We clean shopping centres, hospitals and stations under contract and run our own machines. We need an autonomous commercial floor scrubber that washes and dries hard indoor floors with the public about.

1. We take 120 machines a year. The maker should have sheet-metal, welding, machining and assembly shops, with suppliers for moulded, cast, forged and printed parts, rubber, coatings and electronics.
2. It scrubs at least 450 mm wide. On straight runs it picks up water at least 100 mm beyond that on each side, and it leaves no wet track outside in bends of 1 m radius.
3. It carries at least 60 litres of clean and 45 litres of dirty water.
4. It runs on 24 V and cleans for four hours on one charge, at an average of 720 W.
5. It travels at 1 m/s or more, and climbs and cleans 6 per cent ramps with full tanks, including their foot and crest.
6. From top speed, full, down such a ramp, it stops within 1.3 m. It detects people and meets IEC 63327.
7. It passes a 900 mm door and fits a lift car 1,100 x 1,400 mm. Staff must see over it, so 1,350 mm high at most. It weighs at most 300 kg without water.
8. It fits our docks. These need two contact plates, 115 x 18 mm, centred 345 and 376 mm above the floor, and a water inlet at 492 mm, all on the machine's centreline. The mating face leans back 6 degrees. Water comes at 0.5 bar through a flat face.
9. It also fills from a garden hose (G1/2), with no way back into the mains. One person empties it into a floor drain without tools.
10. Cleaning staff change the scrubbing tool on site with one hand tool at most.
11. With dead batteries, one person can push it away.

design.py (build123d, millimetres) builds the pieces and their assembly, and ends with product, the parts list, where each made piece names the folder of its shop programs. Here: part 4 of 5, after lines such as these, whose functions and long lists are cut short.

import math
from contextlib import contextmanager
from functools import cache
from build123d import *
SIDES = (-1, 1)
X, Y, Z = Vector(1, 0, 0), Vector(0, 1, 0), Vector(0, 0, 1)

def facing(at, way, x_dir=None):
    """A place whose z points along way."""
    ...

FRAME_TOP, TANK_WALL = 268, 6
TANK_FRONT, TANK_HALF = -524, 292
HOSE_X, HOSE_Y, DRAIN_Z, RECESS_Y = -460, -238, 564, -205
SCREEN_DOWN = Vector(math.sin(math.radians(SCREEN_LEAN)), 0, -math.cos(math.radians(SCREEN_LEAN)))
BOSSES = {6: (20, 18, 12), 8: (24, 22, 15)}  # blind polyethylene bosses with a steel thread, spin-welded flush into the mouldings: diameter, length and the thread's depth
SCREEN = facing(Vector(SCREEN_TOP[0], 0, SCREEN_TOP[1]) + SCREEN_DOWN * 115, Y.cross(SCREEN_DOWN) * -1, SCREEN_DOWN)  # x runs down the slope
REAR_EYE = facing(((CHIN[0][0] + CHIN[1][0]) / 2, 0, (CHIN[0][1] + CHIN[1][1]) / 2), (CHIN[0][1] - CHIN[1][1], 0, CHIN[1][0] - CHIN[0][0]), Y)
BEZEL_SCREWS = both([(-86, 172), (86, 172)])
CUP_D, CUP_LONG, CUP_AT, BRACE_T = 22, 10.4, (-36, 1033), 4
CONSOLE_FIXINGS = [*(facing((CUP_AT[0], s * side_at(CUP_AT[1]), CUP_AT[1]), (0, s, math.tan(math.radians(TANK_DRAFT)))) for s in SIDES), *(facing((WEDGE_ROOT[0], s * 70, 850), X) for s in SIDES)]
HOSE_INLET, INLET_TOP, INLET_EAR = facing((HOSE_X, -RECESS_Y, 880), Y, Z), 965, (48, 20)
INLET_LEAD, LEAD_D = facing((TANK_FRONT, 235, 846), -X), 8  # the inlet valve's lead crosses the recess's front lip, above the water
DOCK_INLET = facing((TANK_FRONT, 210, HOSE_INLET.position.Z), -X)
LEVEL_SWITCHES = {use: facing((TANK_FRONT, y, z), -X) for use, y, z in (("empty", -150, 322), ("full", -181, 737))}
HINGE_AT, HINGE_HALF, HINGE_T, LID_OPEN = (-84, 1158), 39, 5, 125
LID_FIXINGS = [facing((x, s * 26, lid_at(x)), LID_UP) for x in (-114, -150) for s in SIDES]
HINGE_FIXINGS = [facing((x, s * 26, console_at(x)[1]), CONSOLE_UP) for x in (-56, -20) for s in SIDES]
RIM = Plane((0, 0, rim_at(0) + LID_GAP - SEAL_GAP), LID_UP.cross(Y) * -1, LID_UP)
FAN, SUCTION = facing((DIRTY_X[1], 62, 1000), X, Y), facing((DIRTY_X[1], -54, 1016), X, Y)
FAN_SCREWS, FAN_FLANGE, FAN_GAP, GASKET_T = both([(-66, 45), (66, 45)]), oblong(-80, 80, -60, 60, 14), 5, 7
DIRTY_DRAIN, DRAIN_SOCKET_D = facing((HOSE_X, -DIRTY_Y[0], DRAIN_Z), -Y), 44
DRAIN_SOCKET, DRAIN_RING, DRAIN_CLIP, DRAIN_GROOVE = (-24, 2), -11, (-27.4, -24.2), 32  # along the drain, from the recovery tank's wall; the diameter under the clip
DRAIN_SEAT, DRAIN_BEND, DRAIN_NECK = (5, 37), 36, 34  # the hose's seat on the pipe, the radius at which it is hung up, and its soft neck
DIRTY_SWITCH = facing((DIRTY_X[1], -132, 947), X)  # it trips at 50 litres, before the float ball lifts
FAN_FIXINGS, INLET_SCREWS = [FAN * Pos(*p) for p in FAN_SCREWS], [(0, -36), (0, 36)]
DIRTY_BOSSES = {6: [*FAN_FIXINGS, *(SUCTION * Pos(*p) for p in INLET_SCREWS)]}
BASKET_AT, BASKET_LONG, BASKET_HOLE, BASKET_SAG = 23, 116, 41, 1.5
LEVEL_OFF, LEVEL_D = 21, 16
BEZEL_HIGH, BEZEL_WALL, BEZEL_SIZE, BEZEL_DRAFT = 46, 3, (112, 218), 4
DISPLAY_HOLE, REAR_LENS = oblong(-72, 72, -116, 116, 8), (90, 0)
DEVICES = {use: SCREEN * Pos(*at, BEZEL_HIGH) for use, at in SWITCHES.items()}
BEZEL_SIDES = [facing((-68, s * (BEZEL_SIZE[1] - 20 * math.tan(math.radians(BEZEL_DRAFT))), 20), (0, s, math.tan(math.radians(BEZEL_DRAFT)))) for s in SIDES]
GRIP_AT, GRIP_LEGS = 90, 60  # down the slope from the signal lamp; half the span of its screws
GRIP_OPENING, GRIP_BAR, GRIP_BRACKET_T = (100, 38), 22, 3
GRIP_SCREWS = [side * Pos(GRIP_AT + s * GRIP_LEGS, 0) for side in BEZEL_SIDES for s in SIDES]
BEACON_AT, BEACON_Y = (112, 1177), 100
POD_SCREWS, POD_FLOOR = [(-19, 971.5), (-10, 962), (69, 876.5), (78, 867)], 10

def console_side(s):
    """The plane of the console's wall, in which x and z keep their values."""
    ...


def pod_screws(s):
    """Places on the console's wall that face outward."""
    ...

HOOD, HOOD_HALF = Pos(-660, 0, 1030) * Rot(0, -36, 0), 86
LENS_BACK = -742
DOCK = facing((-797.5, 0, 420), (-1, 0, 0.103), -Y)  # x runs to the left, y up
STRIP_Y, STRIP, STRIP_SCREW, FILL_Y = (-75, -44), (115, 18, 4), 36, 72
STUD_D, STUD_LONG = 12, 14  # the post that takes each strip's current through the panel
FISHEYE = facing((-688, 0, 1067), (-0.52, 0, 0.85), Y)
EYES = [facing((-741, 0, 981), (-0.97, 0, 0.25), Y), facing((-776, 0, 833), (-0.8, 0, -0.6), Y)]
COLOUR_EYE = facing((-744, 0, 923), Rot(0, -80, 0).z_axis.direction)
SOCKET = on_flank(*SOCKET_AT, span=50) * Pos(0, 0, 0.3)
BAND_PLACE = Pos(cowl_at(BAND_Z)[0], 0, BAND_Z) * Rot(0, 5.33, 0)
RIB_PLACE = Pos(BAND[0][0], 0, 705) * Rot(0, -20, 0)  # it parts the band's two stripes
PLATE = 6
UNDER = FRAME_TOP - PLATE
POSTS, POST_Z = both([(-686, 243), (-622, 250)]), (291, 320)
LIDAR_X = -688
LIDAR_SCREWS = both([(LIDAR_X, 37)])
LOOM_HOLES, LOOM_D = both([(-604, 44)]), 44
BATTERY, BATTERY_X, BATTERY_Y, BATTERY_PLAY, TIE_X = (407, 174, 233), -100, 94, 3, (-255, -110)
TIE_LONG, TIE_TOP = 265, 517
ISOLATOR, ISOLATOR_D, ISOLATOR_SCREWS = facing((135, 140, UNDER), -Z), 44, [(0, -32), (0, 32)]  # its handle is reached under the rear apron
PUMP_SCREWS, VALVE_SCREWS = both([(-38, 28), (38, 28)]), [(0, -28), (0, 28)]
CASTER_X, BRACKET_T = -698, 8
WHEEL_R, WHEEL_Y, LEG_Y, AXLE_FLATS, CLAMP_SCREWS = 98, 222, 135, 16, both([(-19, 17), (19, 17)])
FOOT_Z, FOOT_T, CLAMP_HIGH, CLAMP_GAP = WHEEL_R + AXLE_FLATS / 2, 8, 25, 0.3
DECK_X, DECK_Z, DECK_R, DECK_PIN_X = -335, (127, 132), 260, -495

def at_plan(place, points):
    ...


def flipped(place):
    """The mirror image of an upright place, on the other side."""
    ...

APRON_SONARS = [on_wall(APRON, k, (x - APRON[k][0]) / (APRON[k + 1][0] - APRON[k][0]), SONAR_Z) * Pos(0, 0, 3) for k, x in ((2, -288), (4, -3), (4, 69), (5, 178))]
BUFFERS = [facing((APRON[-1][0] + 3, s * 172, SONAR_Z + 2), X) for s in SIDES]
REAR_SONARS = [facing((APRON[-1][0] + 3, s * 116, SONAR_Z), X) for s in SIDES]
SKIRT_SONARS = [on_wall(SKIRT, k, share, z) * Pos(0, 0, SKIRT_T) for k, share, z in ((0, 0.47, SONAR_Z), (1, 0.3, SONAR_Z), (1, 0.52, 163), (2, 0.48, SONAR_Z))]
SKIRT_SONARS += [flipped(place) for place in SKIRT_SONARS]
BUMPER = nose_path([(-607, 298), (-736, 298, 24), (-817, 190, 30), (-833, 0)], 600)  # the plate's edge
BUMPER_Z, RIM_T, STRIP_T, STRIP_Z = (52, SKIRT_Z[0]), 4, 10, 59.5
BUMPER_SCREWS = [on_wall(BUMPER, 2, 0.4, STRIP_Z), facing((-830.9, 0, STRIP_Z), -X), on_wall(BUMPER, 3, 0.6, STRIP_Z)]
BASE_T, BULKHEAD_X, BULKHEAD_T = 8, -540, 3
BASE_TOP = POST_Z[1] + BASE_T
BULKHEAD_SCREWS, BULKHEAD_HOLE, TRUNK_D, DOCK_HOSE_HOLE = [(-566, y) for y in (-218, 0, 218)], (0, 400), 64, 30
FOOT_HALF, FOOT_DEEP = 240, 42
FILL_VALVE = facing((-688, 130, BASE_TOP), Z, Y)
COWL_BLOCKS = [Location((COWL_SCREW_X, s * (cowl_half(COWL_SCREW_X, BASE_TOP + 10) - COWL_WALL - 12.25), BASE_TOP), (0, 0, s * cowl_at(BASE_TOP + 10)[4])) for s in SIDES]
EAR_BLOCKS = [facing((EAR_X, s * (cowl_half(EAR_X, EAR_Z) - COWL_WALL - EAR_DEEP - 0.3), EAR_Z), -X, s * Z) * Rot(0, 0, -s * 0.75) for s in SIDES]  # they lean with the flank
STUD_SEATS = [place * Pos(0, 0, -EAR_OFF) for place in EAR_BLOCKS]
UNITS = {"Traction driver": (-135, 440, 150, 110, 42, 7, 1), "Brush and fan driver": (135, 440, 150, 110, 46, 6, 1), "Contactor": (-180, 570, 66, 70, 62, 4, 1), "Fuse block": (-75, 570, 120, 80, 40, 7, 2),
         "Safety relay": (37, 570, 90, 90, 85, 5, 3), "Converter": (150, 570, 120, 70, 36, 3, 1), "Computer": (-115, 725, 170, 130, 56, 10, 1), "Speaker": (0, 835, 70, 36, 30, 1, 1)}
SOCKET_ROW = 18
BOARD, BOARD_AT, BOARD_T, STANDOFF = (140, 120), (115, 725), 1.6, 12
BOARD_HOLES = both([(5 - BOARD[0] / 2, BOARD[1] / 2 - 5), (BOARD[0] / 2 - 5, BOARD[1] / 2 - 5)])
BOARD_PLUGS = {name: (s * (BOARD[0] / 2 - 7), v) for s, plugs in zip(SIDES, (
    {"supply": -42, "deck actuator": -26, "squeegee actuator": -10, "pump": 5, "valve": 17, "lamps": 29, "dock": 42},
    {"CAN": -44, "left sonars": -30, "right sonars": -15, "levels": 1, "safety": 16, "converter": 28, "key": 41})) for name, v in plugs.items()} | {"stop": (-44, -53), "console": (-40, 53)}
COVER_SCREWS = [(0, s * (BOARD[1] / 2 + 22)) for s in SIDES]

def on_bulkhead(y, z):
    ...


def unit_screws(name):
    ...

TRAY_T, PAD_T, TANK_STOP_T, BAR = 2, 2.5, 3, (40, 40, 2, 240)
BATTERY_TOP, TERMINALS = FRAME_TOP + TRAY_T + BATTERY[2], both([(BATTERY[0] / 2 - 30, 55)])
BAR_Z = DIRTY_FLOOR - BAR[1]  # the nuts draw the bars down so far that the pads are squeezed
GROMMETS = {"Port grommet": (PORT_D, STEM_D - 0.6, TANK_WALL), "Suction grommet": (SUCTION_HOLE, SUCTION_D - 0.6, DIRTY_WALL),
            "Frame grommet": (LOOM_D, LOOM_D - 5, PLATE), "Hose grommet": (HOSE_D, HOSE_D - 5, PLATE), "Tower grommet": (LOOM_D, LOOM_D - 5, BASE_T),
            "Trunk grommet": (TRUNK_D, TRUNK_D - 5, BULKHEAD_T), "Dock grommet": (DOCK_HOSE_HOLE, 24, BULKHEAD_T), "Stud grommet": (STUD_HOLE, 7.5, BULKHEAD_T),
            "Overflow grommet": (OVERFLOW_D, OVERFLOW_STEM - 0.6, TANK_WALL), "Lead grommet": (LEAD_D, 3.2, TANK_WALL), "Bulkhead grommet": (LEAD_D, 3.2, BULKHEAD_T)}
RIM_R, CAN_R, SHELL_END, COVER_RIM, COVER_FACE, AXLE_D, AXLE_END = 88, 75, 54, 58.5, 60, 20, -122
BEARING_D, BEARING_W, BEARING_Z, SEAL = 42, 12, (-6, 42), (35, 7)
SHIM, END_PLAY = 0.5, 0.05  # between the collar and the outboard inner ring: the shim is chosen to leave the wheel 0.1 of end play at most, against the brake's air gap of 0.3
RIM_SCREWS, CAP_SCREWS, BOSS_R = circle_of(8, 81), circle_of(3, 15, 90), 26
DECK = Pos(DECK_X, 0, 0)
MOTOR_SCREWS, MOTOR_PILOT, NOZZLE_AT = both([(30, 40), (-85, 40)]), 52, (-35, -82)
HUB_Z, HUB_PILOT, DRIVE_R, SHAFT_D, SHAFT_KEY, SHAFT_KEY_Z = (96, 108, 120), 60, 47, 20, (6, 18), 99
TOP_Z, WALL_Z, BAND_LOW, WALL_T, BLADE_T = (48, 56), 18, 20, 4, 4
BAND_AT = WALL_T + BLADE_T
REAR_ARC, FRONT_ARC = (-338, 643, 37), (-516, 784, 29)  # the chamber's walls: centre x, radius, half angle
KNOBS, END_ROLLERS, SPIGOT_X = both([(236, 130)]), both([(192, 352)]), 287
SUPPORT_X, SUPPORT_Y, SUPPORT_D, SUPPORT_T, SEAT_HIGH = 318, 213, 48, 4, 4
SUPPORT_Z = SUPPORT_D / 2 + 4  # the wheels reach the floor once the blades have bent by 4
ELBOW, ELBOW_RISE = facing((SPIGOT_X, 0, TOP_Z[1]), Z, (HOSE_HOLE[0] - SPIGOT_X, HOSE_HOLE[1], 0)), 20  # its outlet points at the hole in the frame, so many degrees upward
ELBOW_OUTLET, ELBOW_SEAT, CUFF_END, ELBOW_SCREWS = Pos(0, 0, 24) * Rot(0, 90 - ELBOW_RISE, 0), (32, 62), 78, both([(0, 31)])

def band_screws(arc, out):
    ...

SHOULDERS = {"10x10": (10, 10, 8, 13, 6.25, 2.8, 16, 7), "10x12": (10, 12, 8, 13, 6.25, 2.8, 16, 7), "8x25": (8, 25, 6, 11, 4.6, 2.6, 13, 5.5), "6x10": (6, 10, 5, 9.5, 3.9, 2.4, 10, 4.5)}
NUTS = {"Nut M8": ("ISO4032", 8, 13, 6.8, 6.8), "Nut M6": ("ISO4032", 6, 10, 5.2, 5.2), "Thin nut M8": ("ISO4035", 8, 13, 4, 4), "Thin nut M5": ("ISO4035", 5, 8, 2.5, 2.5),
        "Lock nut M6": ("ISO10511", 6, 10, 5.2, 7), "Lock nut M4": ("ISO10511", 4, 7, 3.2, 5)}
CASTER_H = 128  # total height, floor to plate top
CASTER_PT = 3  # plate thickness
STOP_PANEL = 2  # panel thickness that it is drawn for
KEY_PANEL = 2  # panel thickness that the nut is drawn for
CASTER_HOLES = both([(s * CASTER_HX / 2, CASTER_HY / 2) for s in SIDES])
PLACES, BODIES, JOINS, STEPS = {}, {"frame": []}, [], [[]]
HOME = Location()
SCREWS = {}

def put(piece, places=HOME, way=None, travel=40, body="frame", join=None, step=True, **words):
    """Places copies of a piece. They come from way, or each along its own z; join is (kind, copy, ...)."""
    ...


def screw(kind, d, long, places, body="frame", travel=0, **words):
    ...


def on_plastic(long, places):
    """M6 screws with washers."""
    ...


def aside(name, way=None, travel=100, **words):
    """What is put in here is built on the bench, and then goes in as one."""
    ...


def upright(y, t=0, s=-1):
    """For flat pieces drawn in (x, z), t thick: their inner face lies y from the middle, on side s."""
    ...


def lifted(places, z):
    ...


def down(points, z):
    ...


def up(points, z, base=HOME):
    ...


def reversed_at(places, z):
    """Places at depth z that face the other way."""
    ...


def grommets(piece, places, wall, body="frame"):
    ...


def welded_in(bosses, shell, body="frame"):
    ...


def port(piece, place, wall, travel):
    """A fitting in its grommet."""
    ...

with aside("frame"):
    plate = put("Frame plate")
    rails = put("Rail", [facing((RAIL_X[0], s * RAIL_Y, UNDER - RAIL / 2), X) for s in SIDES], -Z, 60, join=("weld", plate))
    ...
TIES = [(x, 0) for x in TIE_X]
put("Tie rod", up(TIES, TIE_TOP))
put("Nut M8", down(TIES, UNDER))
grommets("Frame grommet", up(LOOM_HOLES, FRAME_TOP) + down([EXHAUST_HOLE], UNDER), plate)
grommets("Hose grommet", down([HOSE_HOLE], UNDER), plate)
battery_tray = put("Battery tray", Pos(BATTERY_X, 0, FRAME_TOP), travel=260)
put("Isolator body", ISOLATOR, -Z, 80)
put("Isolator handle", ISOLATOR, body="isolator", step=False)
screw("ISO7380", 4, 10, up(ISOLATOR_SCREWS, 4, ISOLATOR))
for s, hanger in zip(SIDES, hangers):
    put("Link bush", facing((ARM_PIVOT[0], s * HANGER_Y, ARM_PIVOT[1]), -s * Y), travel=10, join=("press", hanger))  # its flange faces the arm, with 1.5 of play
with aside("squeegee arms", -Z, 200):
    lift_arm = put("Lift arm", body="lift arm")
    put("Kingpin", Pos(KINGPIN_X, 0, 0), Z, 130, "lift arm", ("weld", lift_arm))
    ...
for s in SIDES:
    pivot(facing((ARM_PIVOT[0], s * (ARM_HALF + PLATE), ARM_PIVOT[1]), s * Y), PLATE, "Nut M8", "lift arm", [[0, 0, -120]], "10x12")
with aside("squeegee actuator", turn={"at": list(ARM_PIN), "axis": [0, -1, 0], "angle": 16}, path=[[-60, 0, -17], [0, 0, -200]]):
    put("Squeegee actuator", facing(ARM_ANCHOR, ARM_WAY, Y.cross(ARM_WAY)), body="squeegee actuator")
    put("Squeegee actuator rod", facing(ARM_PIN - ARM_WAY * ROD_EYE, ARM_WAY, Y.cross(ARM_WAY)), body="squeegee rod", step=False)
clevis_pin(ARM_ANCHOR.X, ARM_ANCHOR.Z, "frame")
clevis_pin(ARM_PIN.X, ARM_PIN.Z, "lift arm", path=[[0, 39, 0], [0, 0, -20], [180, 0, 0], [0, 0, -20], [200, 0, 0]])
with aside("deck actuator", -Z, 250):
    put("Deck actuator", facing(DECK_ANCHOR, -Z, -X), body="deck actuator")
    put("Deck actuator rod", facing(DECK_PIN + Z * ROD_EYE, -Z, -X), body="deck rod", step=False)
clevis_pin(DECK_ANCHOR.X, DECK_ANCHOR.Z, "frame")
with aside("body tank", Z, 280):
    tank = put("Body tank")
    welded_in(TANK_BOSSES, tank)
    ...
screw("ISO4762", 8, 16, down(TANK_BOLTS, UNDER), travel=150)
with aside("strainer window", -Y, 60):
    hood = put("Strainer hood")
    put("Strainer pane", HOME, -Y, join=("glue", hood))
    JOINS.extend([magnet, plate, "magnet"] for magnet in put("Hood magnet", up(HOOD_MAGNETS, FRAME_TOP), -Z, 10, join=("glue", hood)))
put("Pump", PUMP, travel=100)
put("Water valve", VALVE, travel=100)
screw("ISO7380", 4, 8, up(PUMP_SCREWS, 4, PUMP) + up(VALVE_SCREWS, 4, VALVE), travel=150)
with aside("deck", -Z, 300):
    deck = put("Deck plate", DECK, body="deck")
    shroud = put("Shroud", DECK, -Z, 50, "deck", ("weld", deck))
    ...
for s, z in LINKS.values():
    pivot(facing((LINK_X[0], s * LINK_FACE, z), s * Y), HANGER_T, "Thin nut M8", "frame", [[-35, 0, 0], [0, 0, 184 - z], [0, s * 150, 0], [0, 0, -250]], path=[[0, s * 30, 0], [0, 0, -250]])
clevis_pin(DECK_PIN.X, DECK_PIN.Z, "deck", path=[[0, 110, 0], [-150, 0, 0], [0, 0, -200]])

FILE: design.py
# hub motors and caster
for side, s, foot in zip(("left", "right"), SIDES, feet):
    at, wheel, out = facing((0, s * WHEEL_Y, WHEEL_R), s * Y), side + " wheel", s * Y
    with aside(wheel, -Z, 150):
        axle = put("Axle", at)
        put("Stator", at, out, 60, join=("press", axle))
        with aside(side + " shell", -out, 200):
            shell = put("Wheel shell", at, body=wheel)
            put("Tyre", at, -out, 70, wheel, ("glue", shell))
            put("Magnet ring", at, out, 50, wheel, ("glue", shell))
            put("Shaft seal", at * Pos(0, 0, -15), -out, 15, wheel, ("press", shell))
            put("Bearing outer ring", at * Pos(0, 0, BEARING_Z[0]), out, 70, wheel, ("press", shell))
            put("Bearing inner ring", at * Pos(0, 0, BEARING_Z[0]), join=("press", axle), step=False)
        put("Shim ring", at * Pos(0, 0, BEARING_Z[1] - SHIM - END_PLAY), travel=20)
        put("Encoder", at, out, 20, join=("glue", axle))
        with aside(side + " cover", out):
            cover = put("Wheel cover", at, body=wheel)
            put("Bearing outer ring", at * Pos(0, 0, BEARING_Z[1]), -out, 20, wheel, ("press", cover))
            put("Bearing inner ring", at * Pos(0, 0, BEARING_Z[1]), join=("press", axle), step=False)
            put("Cover O-ring", at * Pos(0, 0, SHELL_END - 0.75), -out, 20, wheel)
        screw("ISO7380", 4, 16, up(RIM_SCREWS, COVER_RIM, at), wheel)
        with aside(side + " cap", out, 20):
            cap = put("Wheel cap", at, body=wheel)
            put("Encoder magnet", at * Pos(0, 0, COVER_FACE - 2.5), -out, 10, wheel, ("glue", cap))
            put("Cap O-ring", at * Pos(0, 0, COVER_FACE - 0.75), -out, 10, wheel)
        screw("ISO7380", 3, 8, up(CAP_SCREWS, COVER_FACE + 3, at), wheel)
        with aside(side + " brake", -out, 130):
            put("Brake body", at, join=("press", axle))
            put("Brake disc", at, body=wheel, join=("press", shell), step=False)
    JOINS.append([axle, put("Axle clamp", Pos(0, s * LEG_Y, FOOT_Z - CLAMP_GAP), -Z), "clamp"])
    screw("ISO4762", 8, 35, down([(x, y + s * LEG_Y) for x, y in CLAMP_SCREWS], FOOT_Z - CLAMP_GAP - CLAMP_HIGH))
CASTER = Pos(CASTER_X, 0, CASTER_H)
with aside("caster", -Z):
    put("Caster plate", CASTER)
    put("Caster fork", CASTER, body="caster fork", step=False)
    put("Caster wheel", CASTER, body="caster wheel", step=False)
for place in down(at_plan(CASTER, CASTER_HOLES), CASTER_H - CASTER_PT):
    screw("ISO7380", 8, 12, place, path=[[0, 0, -13], [0, math.copysign(60, place.position.Y), 0], [0, 0, -150]])

# skirt and low sensors
for apron, places in zip((*aprons, rear_apron), ([flipped(p) for p in APRON_SONARS], APRON_SONARS, REAR_SONARS)):
    put("Ultrasonic sensor", places, travel=25, join=("snap", apron))
put("Buffer", BUFFERS, travel=15)
put("Lock nut M6", reversed_at(BUFFERS, -3), travel=12)
with aside("skirt", -X, 350):
    skirt = put("Skirt")
    skirt_top = put("Skirt top", HOME, Z, join=("weld", skirt))
    put("Skirt spacer", up(POSTS, FRAME_TOP), -Z, 20, join=("weld", skirt_top))
    bumper = put("Bumper plate", HOME, -Z, join=("weld", skirt))
    rim = put("Bumper rim", HOME, -X, join=("weld", bumper))
    edge = put("Contact strip", HOME, -X, join=("glue", rim))
    put("Bumper end", [Pos(BUMPER[0][0], s * (BUMPER[-1][1] + (RIM_T + STRIP_T) / 2), 0) for s in SIDES], X, 20, join=("glue", edge, rim))
    screw("ISO7380", 4, 8, lifted(BUMPER_SCREWS, RIM_T + 4))
put("Ultrasonic sensor", SKIRT_SONARS, travel=25, join=("snap", skirt))
put("Lidar", Pos(LIDAR_X, 0, FRAME_TOP))
screw("ISO7380", 4, 10, up(LIDAR_SCREWS, FRAME_TOP + 4))

# batteries
put("Battery", [Pos(BATTERY_X, s * BATTERY_Y, FRAME_TOP + TRAY_T) for s in SIDES], travel=850, join=("rests", battery_tray))
put("Terminal fuse", Pos(BATTERY_X + TERMINALS[1][0], BATTERY_Y + TERMINALS[1][1], BATTERY_TOP + 12), travel=15)
put("Battery pad", up(TIES, BATTERY_TOP), travel=600)
BARS = [facing((x, -BAR[3] / 2, BAR_Z + BAR[1] / 2), Y, -X) for x in TIE_X]
bars = [put("Battery bar", BARS[0], Z, 600)]
with aside("rear bar", Z, 600):
    bars.append(put("Battery bar", BARS[1]))
    put("Tank stop", HOME, X, join=("weld", bars[1]))
put("Nut M8", up(TIES, BAR_Z + BAR[2]))

# the tower with the electrics
put("Corner post", up(POSTS[:2], POST_Z[0]))
put("Rear post", up(POSTS[2:], POST_Z[0]))
with aside("tower", path=[[0, 0, 5], [-350, 0, 0]]):
    base = put("Tower base")
    grommets("Tower grommet", up(LOOM_HOLES, BASE_TOP), base)
    put("Water valve", FILL_VALVE)
    screw("ISO7380", 4, 10, up(VALVE_SCREWS, 4, FILL_VALVE))
    with aside("bulkhead", Z):
        bulkhead = put("Bulkhead")
        put("Bulkhead rib", [upright(FOOT_HALF - 7, BULKHEAD_T, s) for s in SIDES], -X, 50, join=("weld", bulkhead))
        put("Cowl seal", HOME, Z, 20, join=("glue", bulkhead))
        grommets("Bulkhead grommet", [on_bulkhead(INLET_LEAD.position.Y, INLET_LEAD.position.Z)], bulkhead)
        grommets("Trunk grommet", [on_bulkhead(*BULKHEAD_HOLE)], bulkhead)
        grommets("Dock grommet", [on_bulkhead(DOCK_INLET.position.Y, DOCK_INLET.position.Z)], bulkhead)
        stud_seats = grommets("Stud grommet", STUD_SEATS, bulkhead)
        put("Standoff", up(BOARD_HOLES, -BULKHEAD_T, on_bulkhead(*BOARD_AT)), X, 20, join=("press", bulkhead))
        put("Controller board", on_bulkhead(*BOARD_AT) * Pos(0, 0, STANDOFF - BULKHEAD_T))
        screw("ISO7380", 3, 8, up(BOARD_HOLES, STANDOFF - BULKHEAD_T + BOARD_T, on_bulkhead(*BOARD_AT)))
        put("Board cover", on_bulkhead(*BOARD_AT))
        screw("ISO7380", 4, 6, up(COVER_SCREWS, 2, on_bulkhead(*BOARD_AT)))
        for name, (y, z, *_) in UNITS.items():
            put(name, on_bulkhead(y, z))
            screw("ISO7380", 4, 8, up(unit_screws(name), 3, on_bulkhead(y, z)))
    screw("ISO7380", 6, 12, up(BULKHEAD_SCREWS, BASE_TOP + BULKHEAD_T))
screw("ISO4762", 8, 70, down(POSTS, UNDER), travel=290)

# the cowl slides on from the front; two ball studs hold its top, and two screws, reached behind the bumper, its foot
with aside("cowl", -X, 320):
    cowl = put("Cowl")
    with aside("light band", X, 280):
        band = put("Light band", BAND_PLACE, join=("glue", cowl))
        put("Band LED strip", BAND_PLACE, X, 220, join=("glue", band))
    put("Band rib", RIB_PLACE, -X, join=("glue", band))
    for piece, places in (("Cowl block", COWL_BLOCKS), ("Ear block", EAR_BLOCKS)):
        for place, s in zip(places, SIDES):
            put(piece, place, -s * Y, join=("glue", cowl))
    for name, s in (("Left lens", -1), ("Right lens", 1)):
        with aside(name.lower(), -X, 60):
            lens = put(name, join=("glue", cowl))
            put("Lamp module", Pos(LENS_BACK, s * 216, 380), X, join=("glue", lens))
    with aside("dock panel", X, 300):
        panel = put("Dock panel", join=("glue", cowl))
        for k, y in enumerate(STRIP_Y):
            post = DOCK * Pos(0, y, -2) * Rot(180, 0, 0)
            with aside(f"charging strip {k + 1}", DOCK.z_axis.direction, 30):
                put("Charging post", post, join=("solder", put("Charging strip", DOCK * Pos(0, y, -2))))
            screw("ISO7380", 4, 10, [post * Pos(s * STRIP_SCREW, 0, 6) for s in SIDES])
            put("Washer M6", post * Pos(0, 0, STUD_LONG), travel=10)
            screw("ISO7380", 6, 12, post * Pos(0, 0, STUD_LONG + 1.6))
        coupling = put("Fill port", DOCK * Pos(0, FILL_Y), travel=50, join=("glue", panel))
        put("Fill seal", DOCK * Pos(0, FILL_Y), join=("glue", coupling), step=False)
    bezel = put("Camera bezel", HOME, -X, 60, join=("glue", cowl))
    camera_hood = put("Camera hood", HOOD, travel=60, join=("glue", bezel))
    floor_hood = put("Floor camera hood", HOME, -X, join=("glue", bezel))
    put("Turret", join=("glue", camera_hood))
    for eye, seat in zip(EYES, (camera_hood, floor_hood)):
        put("Depth camera", eye, join=("glue", seat))
    put("Small camera", COLOUR_EYE, join=("glue", cowl))
    put("Wide camera", FISHEYE, join=("glue", camera_hood))
    put("Charge socket", SOCKET, join=("snap", cowl))
    for place, seat in zip(reversed_at(EAR_BLOCKS, 0), stud_seats):
        put("Ball stud", place, travel=15, join=("snap", seat))
screw("ISO7380", 6, 20, reversed_at(COWL_BLOCKS, -BASE_T), travel=320)

# recovery tank, fan and drain
with aside("recovery tank", Z, 600):
    recovery = put("Recovery tank", join=("rests", tank, *bars))
    welded_in(DIRTY_BOSSES, recovery)
    put("Drain socket", DIRTY_DRAIN, travel=30, join=("weld", recovery))
    port("Level switch", DIRTY_SWITCH, recovery, 65)
    seats = grommets("Suction grommet", [FAN, SUCTION], recovery)
    put("Float cage", FAN, join=("press", seats[0]), path=[[-110, 0, 0], [0, -20, 0], [0, 0, 260]])
    inlet = put("Suction spigot", SUCTION, travel=160)
    on_plastic(20, up(INLET_SCREWS, 8, SUCTION))
    put("Basket", Pos(SUCTION.position - (BASKET_AT, 0, BASKET_SAG)), join=("rests", inlet), path=[[0, 0, BASKET_SAG], [-130, 0, 0], [0, 0, 160]])
    put("Fan spacer", up(FAN_SCREWS, 0, FAN), travel=10)
    with aside("fan", X):
        fan = put("Fan housing", FAN)
        put("Fan impeller", FAN, body="impeller", step=False)
        put("Fan gasket", FAN * Pos(0, 0, FAN_GAP - GASKET_T), -X, join=("glue", fan))
    screw("ISO7380", 6, 20, up(FAN_SCREWS, 9, FAN))
    seal = put("Lid seal", Location(RIM), join=("snap", recovery))
with aside("drain hose", -Y, 150):
    pipe = put("Drain pipe", DIRTY_DRAIN)
    put("Drain O-ring", DIRTY_DRAIN * Pos(0, 0, DRAIN_RING), Y, 28)
    with aside("clamped hose", -Y, 40):
        hose = put("Drain hose", Pos(HOSE_X, HOSE_Y, 0), join=("press", pipe))
        put("Drain clamp", DIRTY_DRAIN * Pos(0, 0, DRAIN_SEAT[0] + 14) * Rot(0, 0, 90), Y, 25, join=("clamp", hose))
    put("Drain cap", Pos(HOSE_X, HOSE_Y, 952), travel=60, join=("press", hose))
put("Drain clip", DIRTY_DRAIN * Pos(0, 0, DRAIN_CLIP[0] + 0.1) * Rot(0, 0, 45), join=("snap", pipe), path=[[25, 0, 25], [0, 110, 0], [100, 0, 0], [0, 0, 520]])
JOINS.append([hose, hose_clip, "snap"])

# console and lid
with aside("console", X, 320):
    console = put("Console")
    with aside("console frame", -X, 380):
        brace = put("Console frame")
        put("Hinge beam", HOME, -X, join=("weld", brace))
    put("Depth camera", REAR_EYE, join=("glue", brace))
    put("Rear window", REAR_EYE * Pos(0, 0, 0.15), join=("glue", console))
    for name, s in (("Left pod", -1), ("Right pod", 1)):
        put(name, HOME, s * Y)
        put("Tapping screw 3.5x16", lifted(pod_screws(s), POD_FLOOR), travel=18)
        put("Side window", Location(console_side(s).offset(0.5 if s > 0 else -3.5)), s * Y, join=("glue", console))
    with aside("screen", SCREEN.z_axis.direction, 70):
        tray = put("Screen bezel", SCREEN)
        for side in BEZEL_SIDES:
            wall = Plane(SCREEN * side)
            put("Grip", Location(Plane(wall.origin + SCREEN_DOWN * GRIP_AT, SCREEN_DOWN, SCREEN_DOWN.cross(wall.z_dir))), wall.z_dir, join=("glue", tray))
            put("Lamp gasket", SCREEN * side, travel=10)
            put("Signal lamp", SCREEN * side, travel=50)
            put("Panel nut", SCREEN * side * Pos(0, 0, -BEZEL_WALL), -wall.z_dir, 16)
        behind = list(SCREEN.z_axis.direction * -50)
        for name in ("Left grip bracket", "Right grip bracket"):
            put(name, SCREEN, -SCREEN.z_axis.direction, 50)
        for place in reversed_at([SCREEN * p for p in GRIP_SCREWS], -BEZEL_WALL - GRIP_BRACKET_T - 0.05):
            put("Tapping screw 4.8x22", place, path=[list(place.z_axis.direction * 90), behind])
        for place in up(BEZEL_SCREWS, 0, SCREEN):
            put("Bezel spacer", place, path=[[0, -math.copysign(40, place.position.Y), 0], behind])
        put("Touch screen", SCREEN * Pos(0, 0, BEZEL_HIGH), -SCREEN.z_axis.direction, 50, join=("glue", tray))
        put("Small camera", SCREEN * Pos(*REAR_LENS, BEZEL_HIGH), join=("glue", tray))
        for place in (DEVICES["start"], DEVICES["call"]):
            put("Push button", place, travel=50)
            put("Panel nut", place * Pos(0, 0, -BEZEL_WALL), -place.z_axis.direction, 45)
        for unit, fixed, moving, panel in (("Stop", "body", "head", STOP_PANEL), ("Key", "head", "lock", KEY_PANEL)):
            place = DEVICES[unit.lower()]
            put(f"{unit} {fixed}", place, travel=50)
            put(f"{unit} {moving}", place, body=unit.lower(), step=False)
            put(f"{unit} nut", place * Pos(0, 0, panel - BEZEL_WALL), -SCREEN.z_axis.direction, 50)
            put(f"{unit} contacts", place, -SCREEN.z_axis.direction, 50)
        JOINS.append(["Key contacts-1", "Key head-1", "snap"])
    on_plastic(60, up(BEZEL_SCREWS, BEZEL_HIGH, SCREEN))
    with aside("beacon", Z):
        beacon = put("Beacon", facing((BEACON_AT[0], 0, BEACON_AT[1]), Y))
        for s in SIDES:
            put("Beacon ear", Pos(0, s * (BEACON_Y + 12), 0), s * Y, join=("glue", beacon, console))
cups = put("Screw cup", lifted(CONSOLE_FIXINGS, BRACE_T + 0.05), travel=20)
on_plastic(20, lifted(CONSOLE_FIXINGS, BRACE_T + 4.05))
for place, cup in zip(lifted(CONSOLE_FIXINGS[:2], BRACE_T + 0.05), cups):
    put("Cup plug", place, travel=10, join=("press", cup))
with aside("lid", Z):
    lid = put("Lid", body="lid")
    welded_in({6: LID_FIXINGS}, lid, "lid")
with aside("hinge", Z):
    put("Hinge base")
    put("Hinge leaf", body="lid", step=False)
screw("ISO7380", 6, 16, lifted(HINGE_FIXINGS, HINGE_T))
screw("ISO7380", 6, 16, lifted(LID_FIXINGS, HINGE_T), "lid")

# cleaning tools
with aside("disc brush", -Z):
    put("Brush disc", DECK, body="brush")
    put("Brush plate", DECK, body="brush", join=("magnet", *magnets), step=False)
    put("Brush bristles", DECK, body="brush", step=False)
with aside("squeegee", X, 250):
    top = put("Squeegee top", body="swing")
    put("Rear wall", HOME, -Z, body="swing", join=("weld", top))
    put("Front wall", HOME, -Z, body="swing", join=("weld", top))
    put("Support bracket", [upright(SUPPORT_Y, SUPPORT_T, s) for s in SIDES], Z, 60, "swing", ("weld", top))
    put("Roller seat", up(END_ROLLERS, TOP_Z[1]), body="swing", join=("weld", top))
    for end, arc in (("Rear", REAR_ARC), ("Front", FRONT_ARC)):
        put(end + " blade", HOME, -Z, 60, "swing")
        put(end + " band", HOME, -Z, 60, "swing")
        screw("ISO7380", 4, 10, band_screws(arc, BAND_AT + 2), "swing")
    for k, (s, place) in enumerate(zip(SIDES, up(END_ROLLERS, TOP_Z[1] + SEAT_HIGH))):
        put("Roller", place * Pos(0, 0, 0.2), body=f"end roller {k + 1}")
        put("Shoulder screw 8x25", place, body="swing")
        place = facing((SUPPORT_X, s * (SUPPORT_Y + SUPPORT_T), SUPPORT_Z), s * Y)
        with aside(f"support wheel {k + 1}", s * Y, 20):
            put("Shoulder screw 8x25", place * Pos(0, 0, 1.6), body="swing")
            put("Support wheel", place * Pos(0, 0, 1.8), -s * Y, body=f"support wheel {k + 1}")
            put("Washer M6", place, -s * Y, 15, "swing")
        put("Nut M6", reversed_at([place], -SUPPORT_T), travel=10, body="swing")
with aside("hose elbow", Z, 20):
    elbow = put("Hose elbow", ELBOW, body="swing")
    put("Elbow O-ring", ELBOW * Pos(0, 0, 0.75), -Z, 10, "swing")
screw("ISO7380", 4, 12, up(ELBOW_SCREWS, 5, ELBOW), "swing")
with aside("hose cuff", (ELBOW * ELBOW_OUTLET).z_axis.direction, 32):
    cuff = put("Hose cuff", ELBOW * ELBOW_OUTLET, body="swing", join=("press", elbow))
    put("Hose clamp", ELBOW * ELBOW_OUTLET * Pos(0, 0, ELBOW_SEAT[0] + 14) * Rot(0, 0, 180), travel=40, body="swing", join=("clamp", cuff))
put("Knob", up(KNOBS, TOP_Z[1] + PLATE), travel=20, body="swing")


def copies(piece, shape):
    return [place * shape for place in PLACES[piece]]


def made(material, finish, folder=None):
    return {"material": material, "finish": finish, **({"folder": folder} if folder else {})}


def bought(name, material=None, finish=None, grams=None, *threads, **words):
    listed = [{"male": male, "d": d, "pitch": {4: 0.7, 5: 0.8, 6: 1, 8: 1.25, 21: 1.814, 22: 1.5}[d], "from": list(a), "to": list(b)} for male, d, a, b in threads]
    return {"bought": name, **({"material": material, "finish": finish} if material else {}), **({"grams": grams} if grams else {}), **({"threads": listed} if listed else {}), **words}


def hinge(name, on, at, axis, moves=None, **words):
    return {"name": name, "type": "hinge", "on": on, "moves": moves or name, "at": list(at), "axis": list(axis), **words}


BLACK, GREY, POWDER, ZINC = "#2b2b2d plastic", "#58585a plastic", "#29292b paint", "zinc steel"
STEEL, STAINLESS, ALUMINIUM = "mild steel S235", "stainless steel 304", "aluminium 6061-T6"
PANEL_THREAD = (True, 22, (0, 0, -14), (0, 0, 0))
CASTER_NAME = "swivel castor, top plate 100 x 85, 100 x 40 polyurethane, 200 kg"
STOP_NAME = "emergency stop button 22 mm, 40 mm head, twist release, 2 NC"
KEY_NAME = "panel key switch 22 mm, 2 positions, maintained, 1 NO"
HUB_MOTOR = "frameless outrunner motor 150 x 30, 24 V 250 W, 20 N m, with Hall sensors"
BRAKE = "enclosed spring-applied brake for hub motors, 124 x 35, 24 V 20 W, 30 N m, IP65, with latching hand release and release-monitoring switch"
BRUSH_MOTOR = "brushed DC gear motor 24 V 500 W, helical gearbox 15:1, 180 rpm, IP65"
DECK_ACTUATOR = "electric linear actuator 24 V, 750 N, 15 mm/s, stroke 70, self-locking, with end switches, IP65"
ARM_ACTUATOR = "electric linear actuator 24 V, 750 N, 5 mm/s, stroke 25, self-locking, with end switches, IP65"
FAN_NAME = "bypass suction motor 24 V 450 W, 12 kPa, 16000 rpm"
HINGE_NAME = "torque strap hinge 78 x 150, 8 N m, for eight M6"
FILL_NAME = "face-seal dock water coupling with non-return valve, 2 bar, 10 mm barb"
ISOLATOR_NAME = "battery isolator with resettable 125 A circuit breaker, 48 V, flange mounted, lockable"
BRUSH_NAME = "magnetic disc brush 19 inch"
PIECES = {
    **dict.fromkeys(["Body tank", "Recovery tank", "Lid", "Drain sleeve"], made("HDPE", BLACK)),
    **dict.fromkeys(["Cowl", "Console"], made("ABS", BLACK)),
    **dict.fromkeys(["Screen bezel", "Camera bezel"], made("ABS", "#1c1c1e plastic")),
    **dict.fromkeys(["Camera hood", "Floor camera hood", "Turret", "Dock panel", "Left pod", "Right pod", "Grip", "Beacon ear", "Strainer hood", "Hose clip", "Tube clip", "Suction spigot",
                     "Drain pipe", "Drain clip", "Hose elbow", "Bumper end"], made("PA12", BLACK)),
    **dict.fromkeys(["Left lens", "Right lens"], made("PETG", "white plastic")),
    "Light band": made("acrylic", "white plastic"),
    "Strainer pane": made("acrylic", "clear"),
    **dict.fromkeys(["Side window", "Rear window", "Band rib"], made("acrylic", "#101012 plastic")),
    **dict.fromkeys(["Cowl block", "Ear block"], made("ABS", BLACK)),
    **dict.fromkeys(["Screw cup", "Roller", "Support wheel"], made("acetal (POM)", BLACK)),
    **dict.fromkeys(["Frame plate", "Rail", "Cross tube", "Caster bracket", "Actuator lug", "Hanger", "Wheel leg", "Leg foot", "Gantry", "Left apron", "Right apron", "Rear apron",
                     "Skirt", "Skirt top", "Skirt spacer", "Bumper plate", "Bumper rim", "Tower base", "Bulkhead", "Battery tray", "Battery bar", "Hinge beam", "Console frame",
                     "Bulkhead rib", "Tank stop", "Left grip bracket", "Right grip bracket",
                     "Lift arm", "Arm lug", "Spring post", "Swing hub", "Deck plate", "Shroud", "Deck lug", "Float lug", "Blade arm", "Roller boss", "Deck link", "Blade holder", "Blade strip"], made(STEEL, POWDER)),
    **dict.fromkeys(["Kingpin", "Swing arm"], made("structural steel S355", POWDER)),
    **dict.fromkeys(["Squeegee top", "Rear wall", "Front wall", "Roller seat", "Support bracket", "Rear band", "Front band"], made(STAINLESS, POWDER)),
    **dict.fromkeys(["Basket", "Blade nose"], made(STAINLESS, "stainless steel")),
    "Axle": made("alloy steel 42CrMo4", ZINC),
    "Axle clamp": made(STEEL, ZINC),
    **dict.fromkeys(["Wheel shell", "Wheel cover", "Wheel cap", "Brush hub", "Bezel spacer"], made(ALUMINIUM, "aluminium")),
    **dict.fromkeys(["Corner post", "Rear post"], made(ALUMINIUM, POWDER)),
    "Board cover": made("aluminium 5052-H32", "aluminium"),
    **dict.fromkeys(["Charging strip", "Charging post"], made("copper", "nickel")),
    "Side blade": made("rubber NR", "#c8201e rubber"),
    **dict.fromkeys(["Rear blade", "Front blade"], made("rubber NR", "#45c4c4 rubber")),
    "Battery pad": made("rubber EPDM", "black rubber"),
    "Fan gasket": made("foam", "black rubber"),
    "Controller board": made("FR4", "green"),
    "Stator": bought(HUB_MOTOR, "steel", "copper", 2300),
    "Magnet ring": bought(HUB_MOTOR, "steel", "steel", 750),
    "Tyre": bought("bond-on polyurethane tyre 196 x 59, bore 176", "rubber", "#2a2a2a rubber", 400),
    **dict.fromkeys(["Bearing inner ring", "Bearing outer ring"], bought("BEARING 6004")),
    "Shaft seal": bought("rotary shaft seal 20 x 35 x 7, type A, nbr", "rubber NBR", "black rubber", 8),
    "Cover O-ring": bought("ORING 150x1.5"),
    "Cap O-ring": bought("ORING 21x1.5"),
    "Drain O-ring": bought("ORING 31x3"),
    "Elbow O-ring": bought("ORING 38x2"),
    "Shim ring": bought("shim ring 20 x 28 x 0.5, steel, DIN 988", "steel", "steel"),
    "Encoder": bought("on-axis magnetic encoder module 5 V, 4096 counts", "FR4", "green", 3),
    "Encoder magnet": bought("MAGNET 6x2.5"),

    "Brake body": bought(BRAKE, "steel", ZINC, 1700),
    "Brake disc": bought(BRAKE, "steel", "steel", 400),
    "Caster plate": bought(CASTER_NAME, "zinc steel", ZINC, 295),
    "Caster fork": bought(CASTER_NAME, "zinc steel", ZINC, 304),
    "Caster wheel": bought(CASTER_NAME, "rubber", "#222222 rubber", 245),
    "Brush motor": bought(BRUSH_MOTOR, "aluminium", POWDER, 8200, *((False, 8, (x, y, DECK_Z[1]), (x, y, DECK_Z[1] + 16)) for x, y in MOTOR_SCREWS)),
    "Brush shaft": bought(BRUSH_MOTOR, "steel", "steel", 250, (False, 8, (0, 0, HUB_Z[0] + 1), (0, 0, 119))),
    "Shaft key": bought("parallel key DIN 6885 6 x 6 x 18", "steel", "steel"),
    "Disc magnet": bought("MAGNET 20x5"),
    "Hood magnet": bought("MAGNET 10x3"),
    "Brush disc": bought(BRUSH_NAME, "PP", "#303032 plastic", 2300),
    "Brush plate": bought(BRUSH_NAME, "steel", ZINC, 280),
    "Brush bristles": bought(BRUSH_NAME, "PA6", "#3a3a3c plastic", 700),
    "Front bristles": bought("nylon strip brush, 400 long, 47 high", "PA6", BLACK, 90),
    "Deck actuator": bought(DECK_ACTUATOR, "aluminium", "aluminium", 720),
    "Deck actuator rod": bought(DECK_ACTUATOR, "stainless steel", "chrome", 210),
    "Squeegee actuator": bought(ARM_ACTUATOR, "aluminium", "aluminium", 720),
    "Squeegee actuator rod": bought(ARM_ACTUATOR, "stainless steel", "chrome", 210),
    "Centring spring": bought("stainless extension spring 2.2 x 16, 13 coils, 52 long when free, 6 N/mm", "stainless steel", "stainless steel", 20),
    "Swing stop": bought("rubber buffer 14 x 6, stud M4 x 6", "rubber", "black rubber", 3, (True, 4, (0, 0, 0), (0, 0, -6))),
    "Buffer": bought("rubber buffer 36 x 14, stud M6 x 12", "rubber", "black rubber", 22, (True, 6, (0, 0, 0), (0, 0, -12))),
    "Knob": bought("wing knob 60, stud M8 x 14", "PA6", BLACK, 70, (True, 8, (0, 0, 0), (0, 0, -14))),
    "Battery": bought("sealed lead-acid traction battery 12 V 120 Ah at the 3-hour rate, 407 x 174 x 233, with lifting handles", "ABS", "#3c3c40 plastic", 40000, *((False, 8, (x, y, BATTERY[2] + 12), (x, y, BATTERY[2] - 2)) for x, y in TERMINALS)),
    "Terminal fuse": bought("battery terminal fuse 150 A, M8", "PA6", "red plastic", 45, (True, 8, (0, 0, 0), (0, 0, -12))),
    "Isolator body": bought(ISOLATOR_NAME, "PA6", BLACK, 190),
    "Isolator handle": bought(ISOLATOR_NAME, "PA6", "red plastic", 15),
    "Fan spacer": bought("spacer sleeve 10 x 6.4 x 5", "stainless steel", "stainless steel"),
    "Fan housing": bought(FAN_NAME, "aluminium", "aluminium", 1900),
    "Fan impeller": bought(FAN_NAME, "aluminium", "aluminium", 350),
    "Float cage": bought("float shut-off cage with ball and foam filter, 38 mm stem", "PP", "white plastic", 120),
    "Level switch": bought("side-mounted float switch 24 V, reed contact, 12 mm stem", "PP", "white plastic", 15),
    "Hose cuff": bought("screw-on cuff for 38 mm suction hose", "rubber EPDM", "#4a4a4c rubber", 25),
    "Drain socket": bought("weld-in tank socket 44 mm, for a 36 mm pipe", "HDPE", BLACK),
    "Hose clamp": bought("worm-drive hose clip 32 to 50, 9 wide", "stainless steel", "stainless steel", 22),
    "Drain clamp": bought("stepless low-profile hose clamp 45, 9 wide", "stainless steel", "stainless steel", 8),
    "Drain hose": bought("wire-reinforced flexible drain hose 45 x 36, bend radius 36, with cuff and pinch neck", "rubber EPDM", "#4a4a4c rubber", 300),
    "Drain cap": bought("drain hose cap 45 mm with tether", "rubber EPDM", GREY, 70),
    "Filler cap": bought("filler plug 76 mm, vented", "rubber EPDM", "#161618 rubber", 50),
    "Lid seal": bought("EPDM edge trim with hollow sponge bead, 20 high, joined to a ring", "foam", "black rubber", 160),
    "Cowl seal": bought("EPDM edge trim with hollow sponge bead, 12 high, for 3 mm sheet", "foam", "black rubber", 170),
    "Cup plug": bought("push-in cover plug for an 18 mm hole", "PP", BLACK, 1, flexible=True),
    "Level tube": bought("clear silicone tube 16 x 2", "silicone", "#8a8e92 plastic", 45),
    "Inlet valve": bought("solenoid inlet valve 24 V 5 W, 10 bar, closed at rest, G1/2, with non-return valve and 8 l/min flow limiter, IP65", "PA6", BLACK, 140,
                          (True, 21, (INLET_TOP - HOSE_INLET.position.Z - 12, 0, LEVEL_OFF), (INLET_TOP - HOSE_INLET.position.Z, 0, LEVEL_OFF))),
    "Inlet coupling": bought("garden hose coupling with water stop, G1/2", "acetal (POM)", "#1f6fb0 plastic", 35, (False, 21, (0, 0, -12), (0, 0, 0))),
    "Overflow elbow": bought("barbed tank elbow 25 mm", "PP", BLACK, 25),
    "Overflow hose": bought("water hose EPDM 31 x 3", "rubber EPDM", "#3a3a3c rubber", 80),
    "Level elbow": bought("barbed tank elbow 12 mm", "PP", GREY, 10),
    **{name: bought(f"rubber grommet for a {hole:g} mm hole, bore {bore:g}, {wall:g} mm wall", "rubber EPDM", "black rubber") for name, (hole, bore, wall) in GROMMETS.items()},
    "Ball stud": bought("stainless ball stud 10, M6 x 12", "stainless steel", "stainless steel", 9, (True, 6, (0, 0, 0), (0, 0, -12))),
    "Hose barb": bought("barbed tank nipple 12 to 10 mm", "acetal (POM)", BLACK, 6),
    "Strainer": bought("water strainer with tap and screw-on bowl, 10 mm barb", "PP", "#9aa4aa plastic", 70),
    "Drain tap": bought("ball valve 10 mm, with spout", "PP", GREY, 50),
    "Pump": bought("diaphragm pump 24 V 25 W, 2 l/min", "PA6", BLACK, 600),
    "Water valve": bought("solenoid water valve 24 V 5 W, closed at rest", "PA6", BLACK, 130),
    "Fill port": bought(FILL_NAME, "ABS", "chrome", 35),
    "Fill seal": bought(FILL_NAME, "rubber EPDM", "black rubber", 4),
    "Lidar": bought("2D lidar 12 V 5 W, 50 m, 900 rpm, with zone outputs", "aluminium", "#141416 plastic", 190),
    "Ultrasonic sensor": bought("ultrasonic sensor 5 V in an oval rubber sleeve", "rubber EPDM", "#222224 plastic", 16),
    "Depth camera": bought("time-of-flight depth camera 5 V 3 W, 110 degrees", "aluminium", "#0c0c0e plastic", 75),
    "Small camera": bought("colour camera 5 V, 12 mm barrel", "aluminium", "#0c0c0e plastic", 8),
    "Wide camera": bought("wide camera 5 V, 210 degrees", "aluminium", "#0c0c0e plastic", 70),
    "Contact strip": bought("pressure-sensitive safety edge 23 x 10", "rubber EPDM", "#242426 rubber", 260),
    "Band LED strip": bought("LED strip 24 V 8 W, self-adhesive", "silicone", "white plastic", 20),
    "Lamp module": bought("LED module 24 V 2 W", "PC", "white plastic", 8),
    "Beacon": bought("LED warning bar 24 V 3 W", "PC", "#a08c46 plastic", 110),
    "Touch screen": bought("touch screen 10.1 inch in a metal case, 12 V 8 W", "aluminium", "#08080a plastic", 720),
    "Stop body": bought(STOP_NAME, "PA6", BLACK, 14, (True, 22, (0, 0, -13), (0, 0, -0.5))),
    "Stop head": bought(STOP_NAME, "PA6", "red plastic", 14),
    "Stop nut": bought(STOP_NAME, "PA6", GREY, 4, (False, 22, (0, 0, -8), (0, 0, -2))),
    "Stop contacts": bought(STOP_NAME, "PA6", GREY, 28),
    "Key head": bought(KEY_NAME, "PA6", BLACK, 12, (True, 22, (0, 0, -2), (0, 0, -12))),
    "Key lock": bought(KEY_NAME, "zinc alloy", "chrome", 24),
    "Key nut": bought(KEY_NAME, "PA6", GREY, 2.5, (False, 22, (0, 0, -2), (0, 0, -7))),
    "Key contacts": bought(KEY_NAME, "PA6", GREY, 20),
    "Push button": bought("panel push button 22 mm, 24 V, 1 NO", "stainless steel", "stainless steel", 35, PANEL_THREAD),
    "Signal lamp": bought("LED turn lamp 24 V 1 W, 22 mm", "PC", "#77777a plastic", 25, PANEL_THREAD),
    "Lamp gasket": bought("flat gasket 22 x 34 x 1", "rubber EPDM", "black rubber"),
    "Panel nut": bought("panel nut M22 x 1.5", "PA6", BLACK, 3, (False, 22, (0, 0, -5), (0, 0, 0))),
    "Charge socket": bought("snap-in charging socket 50 A with pilot contact and spring flap", "PA6", "#1c1c1e plastic", 110),
    "Traction driver": bought("two-channel brushless motor driver 24 V, 2 x 40 A peak, CAN, with safe torque off and two-channel speed output", "aluminium", "aluminium", 750),
    "Brush and fan driver": bought("two-channel DC motor driver 24 V, 2 x 60 A peak, CAN, with safe torque off", "aluminium", "aluminium", 800),
    "Contactor": bought("main contactor 24 V 150 A", "PA6", BLACK, 380),
    "Fuse block": bought("fuse block 125 A with one 60 A, one 50 A and three 10 A fuses, negative bar and dock relay", "PA6", BLACK, 160),
    "Safety relay": bought("programmable two-channel safety relay 24 V, ten inputs, four outputs of 6 A, with monitored and automatic reset and muting", "PC", "yellow plastic", 380),
    "Converter": bought("DC converter 24 V to 12 V 10 A and 5 V 5 A, with remote input", "aluminium", "aluminium", 380),
    "Computer": bought("fanless computer 12 V 30 W, 3 TOPS, with inertial unit and radio", "aluminium", POWDER, 1200),
    "Speaker": bought("enclosed speaker 8 ohm 5 W", "ABS", BLACK, 80),
    "Hinge base": bought(HINGE_NAME, "zinc", POWDER, 230),
    "Hinge leaf": bought(HINGE_NAME, "zinc", POWDER, 200),
    "Link bush": bought("flanged plain bush 10 x 12 x 9, flange 18, plastic", "acetal (POM)", GREY),
    "Swing bush": bought("flanged plain bush 16 x 18 x 12, flange 24, plastic", "acetal (POM)", GREY),
    "Clevis pin": bought("grooved clevis pin 8 x 37, case hardened", "steel", ZINC),
    "E-clip": bought("DIN6799 7"),
    "End washer": bought("shaft end washer 8.4 x 28 x 5, hardened", "steel", ZINC),
    "Washer M6": bought("ISO7089 M6"),
    **{name: bought(f"{standard} M{d}") for name, (standard, d, *_) in NUTS.items()},
    "Tie rod": bought(f"ROD M8x{TIE_LONG}"),
    "Standoff": bought(f"STANDOFF M3x{STANDOFF}"),
    **{f"Tapping screw {size}": bought(f"TAPPING {size}") for size in ("3.5x16", "4.8x22")},
    **{f"Tank boss M{d}": bought(f"spin-weld boss {wide} x {long} with a blind stainless M{d} insert", "HDPE", BLACK, None, (False, d, (0, 0, 0), (0, 0, -deep))) for d, (wide, long, deep) in BOSSES.items()},
    **{f"Shoulder screw {size}": bought(f"shoulder screw {d} x {long}, M{thread}, ISO 7379, 12.9", "alloy steel 42CrMo4", ZINC, None, (True, thread, (0, 0, -bare), (0, 0, -deep)))
       for size, (d, long, thread, deep, _, bare, *_) in SHOULDERS.items()},
    **{name: bought(f"{kind} M{d}x{long}", "stainless steel 304", "blackened steel") for name, (kind, d, long) in SCREWS.items()},
}

# ---------------------------------------------------------------- looms and hoses
CABLES = []
RED, DARK, BLUE = "red rubber", "black rubber", "#7fb2d8 plastic"
LANES = [-655 - 10 * k for k in range(8)]  # in front of the bulkhead


def cable(d, finish, *corners, body="frame", held=0):
    """A cable through these corners, bent at three diameters; its last held corners move with body."""
    points, through = [Vector(p) for p in corners], []
    for k, p in enumerate(points):
        before = (p - points[k - 1] if k else points[1] - p).normalized()
        after = (points[k + 1] - p).normalized() if k + 1 < len(points) else before
        reach = 3.15 * d * math.tan(math.radians(before.get_angle(after)) / 2)
        for at, way, share in [(p - before * reach, before, -0.5), (p + after * reach, after, 0)][reach < 0.5:]:
            through.append([body if k + share >= len(points) - held else "frame", [round(v, 1) for v in at], [round(v, 3) for v in way]])
    CABLES.append({"d": d, "finish": finish, "through": through})


def wire(d, finish, start, end, lane=None, **words):
    """Joins two routes in front of the bulkhead; each is a list of corners, from the last of which the wire runs along x to the lane."""
    x = LANES[len(CABLES) % len(LANES)] if lane is None else lane
    a, b = Vector(start[-1]), Vector(end[-1])
    cable(d, finish, *start, (x, a.Y, a.Z), (x, b.Y, b.Z), *end[::-1], **words)


def socket(unit, k):
    """The unit's sockets count from the left side of the machine, the lower row first."""
    y, z, w, h, deep, count, _ = UNITS[unit]
    return [(BULKHEAD_X - deep + 6, y + (k % count + 0.5) * w / count - w / 2, z + 10 - h / 2 + k // count * SOCKET_ROW)]


def board_plug(name):
    """The plugs stand near the board's short edges; their leads leave by the open ends of the cover."""
    u, v = BOARD_PLUGS[name]
    board = on_bulkhead(*BOARD_AT) * Pos(0, 0, STANDOFF - BULKHEAD_T + BOARD_T)
    return [(board * Pos(*p)).position for p in ((u, v, 6), (u, v, 22), (math.copysign(BOARD[0] / 2 + 22, u), v, 22))]


def behind(place, *depths):
    return [(place * Pos(0, 0, -depth)).position for depth in depths]


def trunk(y, z):
    """From the tank's tunnel through the bulkhead."""
    return [(-500, y, z), (-560, y, z)]


def riser(s, dy, dx=0, low=182, high=358):
    """From under the frame up through the loom hole on side s."""
    x, y = LOOM_HOLES[0][0] + dx, s * (LOOM_HOLES[1][1] + dy)
    return [(x, y, low), (x, y, high)]


def well(start, y, x, z):
    """From x = start along the batteries' top, under the recovery tank, and down in front of them."""
    return [(start, y, BATTERY_TOP + 22), (x, y, BATTERY_TOP + 22), (x, y, z), (x, math.copysign(60, y), z)]


def terminal(y, high=0):
    return [(BATTERY_X + TERMINALS[0][0], y, BATTERY_TOP + high + z) for z in (12, 56)]


def on_screen(u, v, *depths):
    return behind(SCREEN * Pos(u, v, BEZEL_HIGH), *depths)


# Rails: 24 V from the two batteries, through the isolator with its resettable 125 A breaker, to the fuse block; the 150 A fuse on the plus terminal only guards the lead to the breaker.
#   After the contactor, 24 V for the drivers (120 A peak); 24 V 10 A for the controller board; 24 V 10 A for the brakes, through the safety relay;
#   24 V 10 A for the converter, which gives 12 V 10 A and 5 V 5 A to computer, screen and sensors.
# Charging: the socket has a plus lead behind a 50 A fuse, a minus lead and a pilot lead to the safety relay. The dock strips have a plus lead behind a 60 A fuse and a minus lead,
#   and are dead until the board closes the dock relay.
# Key: it feeds the board's logic, all lamps, the converter's remote input (through a switch on the board) and the safety relay, and through that the contactor's coil. Key off, nothing is fed but the fuses.
# Wheels: motor, Hall sensors and encoder (one hybrid cable through each hollow axle) on the traction driver; each brake's coil and release switch (one four-core lead) on the safety relay.
# Brush and fan: on the brush and fan driver. Actuators, pump, feed, fill and inlet valves, lamps, beacon, call button, level switches and sonar buses: on the controller board.
# Levels: clean tank empty or recovery tank full stops pump and brush, and sends the robot to its dock; clean tank full shuts the fill and inlet valves, 8 below the filler's lip.
# The safety relay's four outputs, each two contacts in series: the contactor's coil; safe torque off of both drivers; both brake coils; the board's stop plug (actuators, pump and valve).
# Emergency stop: the stop button opens all four. They come back only on the start button, and only if the contactor's feedback contact has closed.
# Protective stop: the lidar's zone or the contact strip opens the last three. The contactor stays shut, so the drivers stay awake and report the wheels' speed.
#   It resets itself 2 s after zone and strip are clear. If they stay tripped, on the board's request the relay gives torque and opens the brakes for 3 s,
#   and trips again at once if a wheel turns forward or faster than 0.15 m/s: so the robot backs off what it has touched.
#   At 1.2 m/s the zone reaches 1300 beyond the bumper, and it shrinks with the speed. With both tanks full (386 kg), 0.214 s of delay (two scans, relay, brake)
#   and the brakes' 612 N, the robot stops in 710 on the level and in 1150 down a slope of 6 %.
# Interlocks: a brake's release lever that is open, or a plug in the charge socket, keeps the torque off, and the screen says which.
# Low charge: at 10 % the board raises both tools. If a stop bars that for 10 minutes, it switches the converter off until the call button is pressed, and raises them after the reset.
#   It waits because the converter feeds the lidar, without which a protective stop can't reset itself.
# Lidar, cameras, speaker and screen: on the computer; the screen's hub carries the two rear cameras. CAN links computer, board and drivers.
# Each lead ends in a plug or lug, has a loop of slack where it moves, and is tied to the frame; plugs, loops and ties are left out
TRUNK_Z = BULKHEAD_HOLE[1]
studs = [(ISOLATOR * Pos(0, s * 12, -62)).position for s in SIDES]
cable(10, RED, *terminal(55 - BATTERY_Y), *terminal(BATTERY_Y - 55)[::-1])
cable(10, RED, *terminal(BATTERY_Y + 55, 20), (138, studs[0].Y, BATTERY_TOP + 76), studs[0])
wire(10, RED, socket("Fuse block", 6), [studs[1], *well(studs[1].X, studs[1].Y, -315, TRUNK_Z), *trunk(22, TRUNK_Z)])
wire(10, DARK, socket("Fuse block", 13), [*terminal(-BATTERY_Y - 55), (25, -140, BATTERY_TOP + 56), *well(-35, -128, -315, TRUNK_Z), *trunk(-22, TRUNK_Z)])
wire(10, RED, socket("Fuse block", 0), socket("Contactor", 1))
wire(8, RED, socket("Contactor", 0), socket("Traction driver", 1))
wire(8, DARK, socket("Fuse block", 7), socket("Traction driver", 0))
wire(8, RED, socket("Contactor", 2), socket("Brush and fan driver", 0))
wire(8, DARK, socket("Fuse block", 10), socket("Brush and fan driver", 1))
for finish, row, y, v in ((RED, 0, STRIP_Y[0], 20), (DARK, 7, STRIP_Y[1], -20)):
    wire(8, finish, socket("Fuse block", row + 1), behind(DOCK * Pos(0, y), STUD_LONG + 6.9), -735)
    wire(8, finish, socket("Fuse block", row + 2), behind(SOCKET * Pos(0, v), 20, 50), -690)
wire(3, DARK, socket("Safety relay", 12), behind(SOCKET, 20, 50), -700)
wire(4, DARK, socket("Fuse block", 3), board_plug("supply"))
wire(4, DARK, socket("Fuse block", 5), socket("Safety relay", 9))
wire(5, DARK, socket("Fuse block", 4), socket("Converter", 0))
wire(3, DARK, socket("Fuse block", 11), board_plug("dock"))
wire(3, DARK, board_plug("dock"), [(FILL_VALVE * Pos(0, 0, 24)).position + Y * 14, (FILL_VALVE * Pos(44, 0, 24)).position, (-640, 180, 352), (-640, 180, 400)], -665)
coil = (HOSE_INLET * Pos(-8, 30, INLET_LEAD.position.Y + RECESS_Y)).position
wire(3, DARK, board_plug("dock"), [coil, (coil.X, coil.Y, INLET_LEAD.position.Z), *behind(INLET_LEAD, -40)], -640)
wire(4, DARK, socket("Safety relay", 0), socket("Contactor", 3))
wire(4, DARK, socket("Safety relay", 1), board_plug("stop"))
wire(4, DARK, socket("Safety relay", 4), board_plug("safety"))
wire(5, DARK, socket("Safety relay", 7), socket("Traction driver", 6))
wire(4, DARK, socket("Safety relay", 8), socket("Brush and fan driver", 5))
wire(3, DARK, socket("Converter", 2), board_plug("converter"))
wire(5, DARK, socket("Converter", 1), socket("Computer", 0))
wire(4, DARK, socket("Computer", 1), board_plug("CAN"))
wire(4, DARK, socket("Computer", 9), socket("Traction driver", 4))
wire(4, DARK, socket("Traction driver", 5), socket("Brush and fan driver", 4))
wire(3, DARK, socket("Computer", 2), socket("Speaker", 0))
for place, y in zip(LEVEL_SWITCHES.values(), (-8, -3)):
    x, z = TANK_FRONT - 4.5, TRUNK_Z + 21 + (y + 8) * 0.8
    wire(3, DARK, board_plug("levels"), [(x, place.position.Y, place.position.Z + math.copysign(10, z - place.position.Z)), (x, place.position.Y, z), (x, y, z), (-560, y, z)])
